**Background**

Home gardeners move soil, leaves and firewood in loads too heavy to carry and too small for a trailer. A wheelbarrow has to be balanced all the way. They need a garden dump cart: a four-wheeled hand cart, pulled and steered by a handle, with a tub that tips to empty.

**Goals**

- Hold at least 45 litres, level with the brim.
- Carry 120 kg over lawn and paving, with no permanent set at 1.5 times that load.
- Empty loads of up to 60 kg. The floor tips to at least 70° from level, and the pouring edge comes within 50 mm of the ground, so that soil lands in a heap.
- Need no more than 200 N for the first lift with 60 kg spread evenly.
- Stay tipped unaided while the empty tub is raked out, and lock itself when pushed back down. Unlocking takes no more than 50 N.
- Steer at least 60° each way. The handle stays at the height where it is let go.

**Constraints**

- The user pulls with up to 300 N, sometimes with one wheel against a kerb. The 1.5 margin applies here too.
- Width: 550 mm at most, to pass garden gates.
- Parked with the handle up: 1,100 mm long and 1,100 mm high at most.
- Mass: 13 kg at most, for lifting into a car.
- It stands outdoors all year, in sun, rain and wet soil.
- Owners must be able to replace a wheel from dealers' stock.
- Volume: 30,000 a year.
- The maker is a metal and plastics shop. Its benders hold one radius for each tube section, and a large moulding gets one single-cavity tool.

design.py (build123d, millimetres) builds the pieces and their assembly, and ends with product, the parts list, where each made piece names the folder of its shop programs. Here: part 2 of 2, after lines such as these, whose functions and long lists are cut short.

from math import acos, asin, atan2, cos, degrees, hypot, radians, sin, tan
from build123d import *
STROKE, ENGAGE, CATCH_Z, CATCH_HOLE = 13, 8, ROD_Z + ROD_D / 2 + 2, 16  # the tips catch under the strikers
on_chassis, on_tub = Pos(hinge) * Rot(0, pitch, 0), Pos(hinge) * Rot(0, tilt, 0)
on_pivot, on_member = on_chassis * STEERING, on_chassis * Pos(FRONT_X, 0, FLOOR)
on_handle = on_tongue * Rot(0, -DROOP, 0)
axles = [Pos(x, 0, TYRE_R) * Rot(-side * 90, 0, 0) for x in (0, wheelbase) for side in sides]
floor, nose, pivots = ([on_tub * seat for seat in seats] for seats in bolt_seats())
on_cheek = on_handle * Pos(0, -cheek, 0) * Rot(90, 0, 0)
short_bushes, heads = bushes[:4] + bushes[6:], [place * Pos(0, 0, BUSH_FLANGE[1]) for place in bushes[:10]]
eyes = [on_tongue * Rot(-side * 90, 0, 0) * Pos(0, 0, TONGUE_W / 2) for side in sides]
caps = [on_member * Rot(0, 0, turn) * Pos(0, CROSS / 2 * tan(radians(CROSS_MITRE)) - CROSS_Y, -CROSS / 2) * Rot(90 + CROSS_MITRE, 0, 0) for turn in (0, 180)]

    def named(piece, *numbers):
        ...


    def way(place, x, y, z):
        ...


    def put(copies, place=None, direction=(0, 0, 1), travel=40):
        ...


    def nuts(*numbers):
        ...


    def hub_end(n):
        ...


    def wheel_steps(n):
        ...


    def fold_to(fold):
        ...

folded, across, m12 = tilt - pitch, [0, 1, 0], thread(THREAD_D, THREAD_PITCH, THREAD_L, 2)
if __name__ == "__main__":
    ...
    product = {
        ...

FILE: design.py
        "spec": {"size": [None, 485, None], "grams": 10500, "use": "outdoor",
                 "loads": [{"joint": "latch", "newtons": 200}, {"on": "Grip-1", "newtons": 300, "way": way(on_handle, -1, 0, 0)}]},
        "order": [
            put(["Front cross member-1"]),
            put(["Steering stud-1"], on_pivot, (0, 0, -1), 45), put(["Steering collar-1"], on_pivot, (0, 0, -1), 70), put(named("Striker", 1, 2), on_chassis, (-1, 0, 0)),
            *[put([f"End cap-{n}"], place, travel=10) for n, place in enumerate(caps, 1)],
            put(["Left rail-1", "Right rail-1"], on_chassis), put(["Middle cross member-1"], on_chassis, (0, 0, -1)),
            {"group": "latch", "steps": [
                put(["Latch plate-1"]), put(["Latch channel-1"], on_tub, (0, 0, -1)), put(named("Latch guide", 1, 2), on_tub, (1, 0, 0), 70), put(["Release loop-1"], on_tub, (-1, 0, 0), 95),
                put(named("Latch spring", 1, 2), on_tub, (1, 0, 0), 70), put(named("Spring washer", 1, 2), on_tub, (1, 0, 0)),
                put(named("Cross pin", 1, 3), on_tub, (0, -1, 0), 20), put(named("Cross pin", 2, 4), on_tub, (0, 1, 0), 20)]},
            {"group": "rear support", "steps": [
                put(["Rear arch-1"]), put(["Rear axle-1"], axles[2], travel=360),
                put(["Left strut-1"], axles[2], travel=100), put(["Right strut-1"], axles[3], travel=100)]},
            {"group": "tub", "steps": [
                put(["Tub-1"]), *[put([f"Tub bush-{n}"], short_bushes[n - 1], travel=10) for n in range(1, 9)], put(named("Long tub bush", 1, 2), on_tub),
                put(["@latch"], on_tub, (0, 0, -1)), put(["@rear support"], on_tub, (0, 0, -1)),
                put(named("Tub bolt", 5, 6), nose[0], travel=30), put(named("Tub bolt", 1, 2, 3, 4) + named("Long tub bolt", 1, 2), on_tub, travel=220), *nuts(*range(1, 9))]},
            *[put([f"Tub bush-{n}"], short_bushes[n - 1], travel=10) for n in (9, 10)], put(["@tub"], on_chassis, (1, 0, 0), 250),
            *[put([f"Tub bolt-{n}"], seat, travel=26) for n, seat in zip((7, 8), pivots)], *nuts(9, 10),
            {"group": "front axle", "steps": [
                put(["Front arch-1"]), *[put([f"Stub axle-{n}"], axles[n - 1]) for n in (1, 2)], put(["Tongue-1"], on_pivot, (-1, 0, 0)),
                put(["Gusset-1"], on_pivot), put(["Gusset-2"], on_pivot, (0, 0, -1))]},
            put(["Thrust washer-1"], on_pivot, (0, 0, -1), 55), put(["@front axle"], on_pivot, (0, 0, -1), 55), *hub_end(5),
            *[step for n in range(1, 5) for step in wheel_steps(n)],
            {"group": "handle", "steps": [put(["Clevis-1"]), put(["Handle-1"], on_handle, (-1, 0, 0)), put(["Grip-1"], on_handle, travel=30)]},
            *[put([f"Handle bush-{n}"], place, travel=15) for n, place in enumerate(eyes, 1)],
            put(["@handle"], on_handle, (-1, 0, 0)), put(["Handle bolt-1"], on_handle, (0, 1, 0), 75), put(["Disc spring-1"], on_cheek, travel=22), put(["Lock nut-11"], on_cheek, travel=20)],
        "show": [
            {"move": {"latch": STROKE}, "seconds": 0.2}, *[fold_to(folded * k / 8) for k in range(1, 9)], {"move": {"latch": 0, "handle": 55}, "seconds": 0.5},
            {"move": {"roll": 400}, "seconds": 1}, {"move": {"steer": 30}, "seconds": 0.5}, {"move": {"steer": 0}, "seconds": 0.5},
            {"move": {"latch": STROKE, "handle": 0}, "seconds": 0.5}, *[fold_to(folded * k / 8) for k in range(7, -1, -1)], {"move": {"latch": 0}, "seconds": 0.2}],
    }
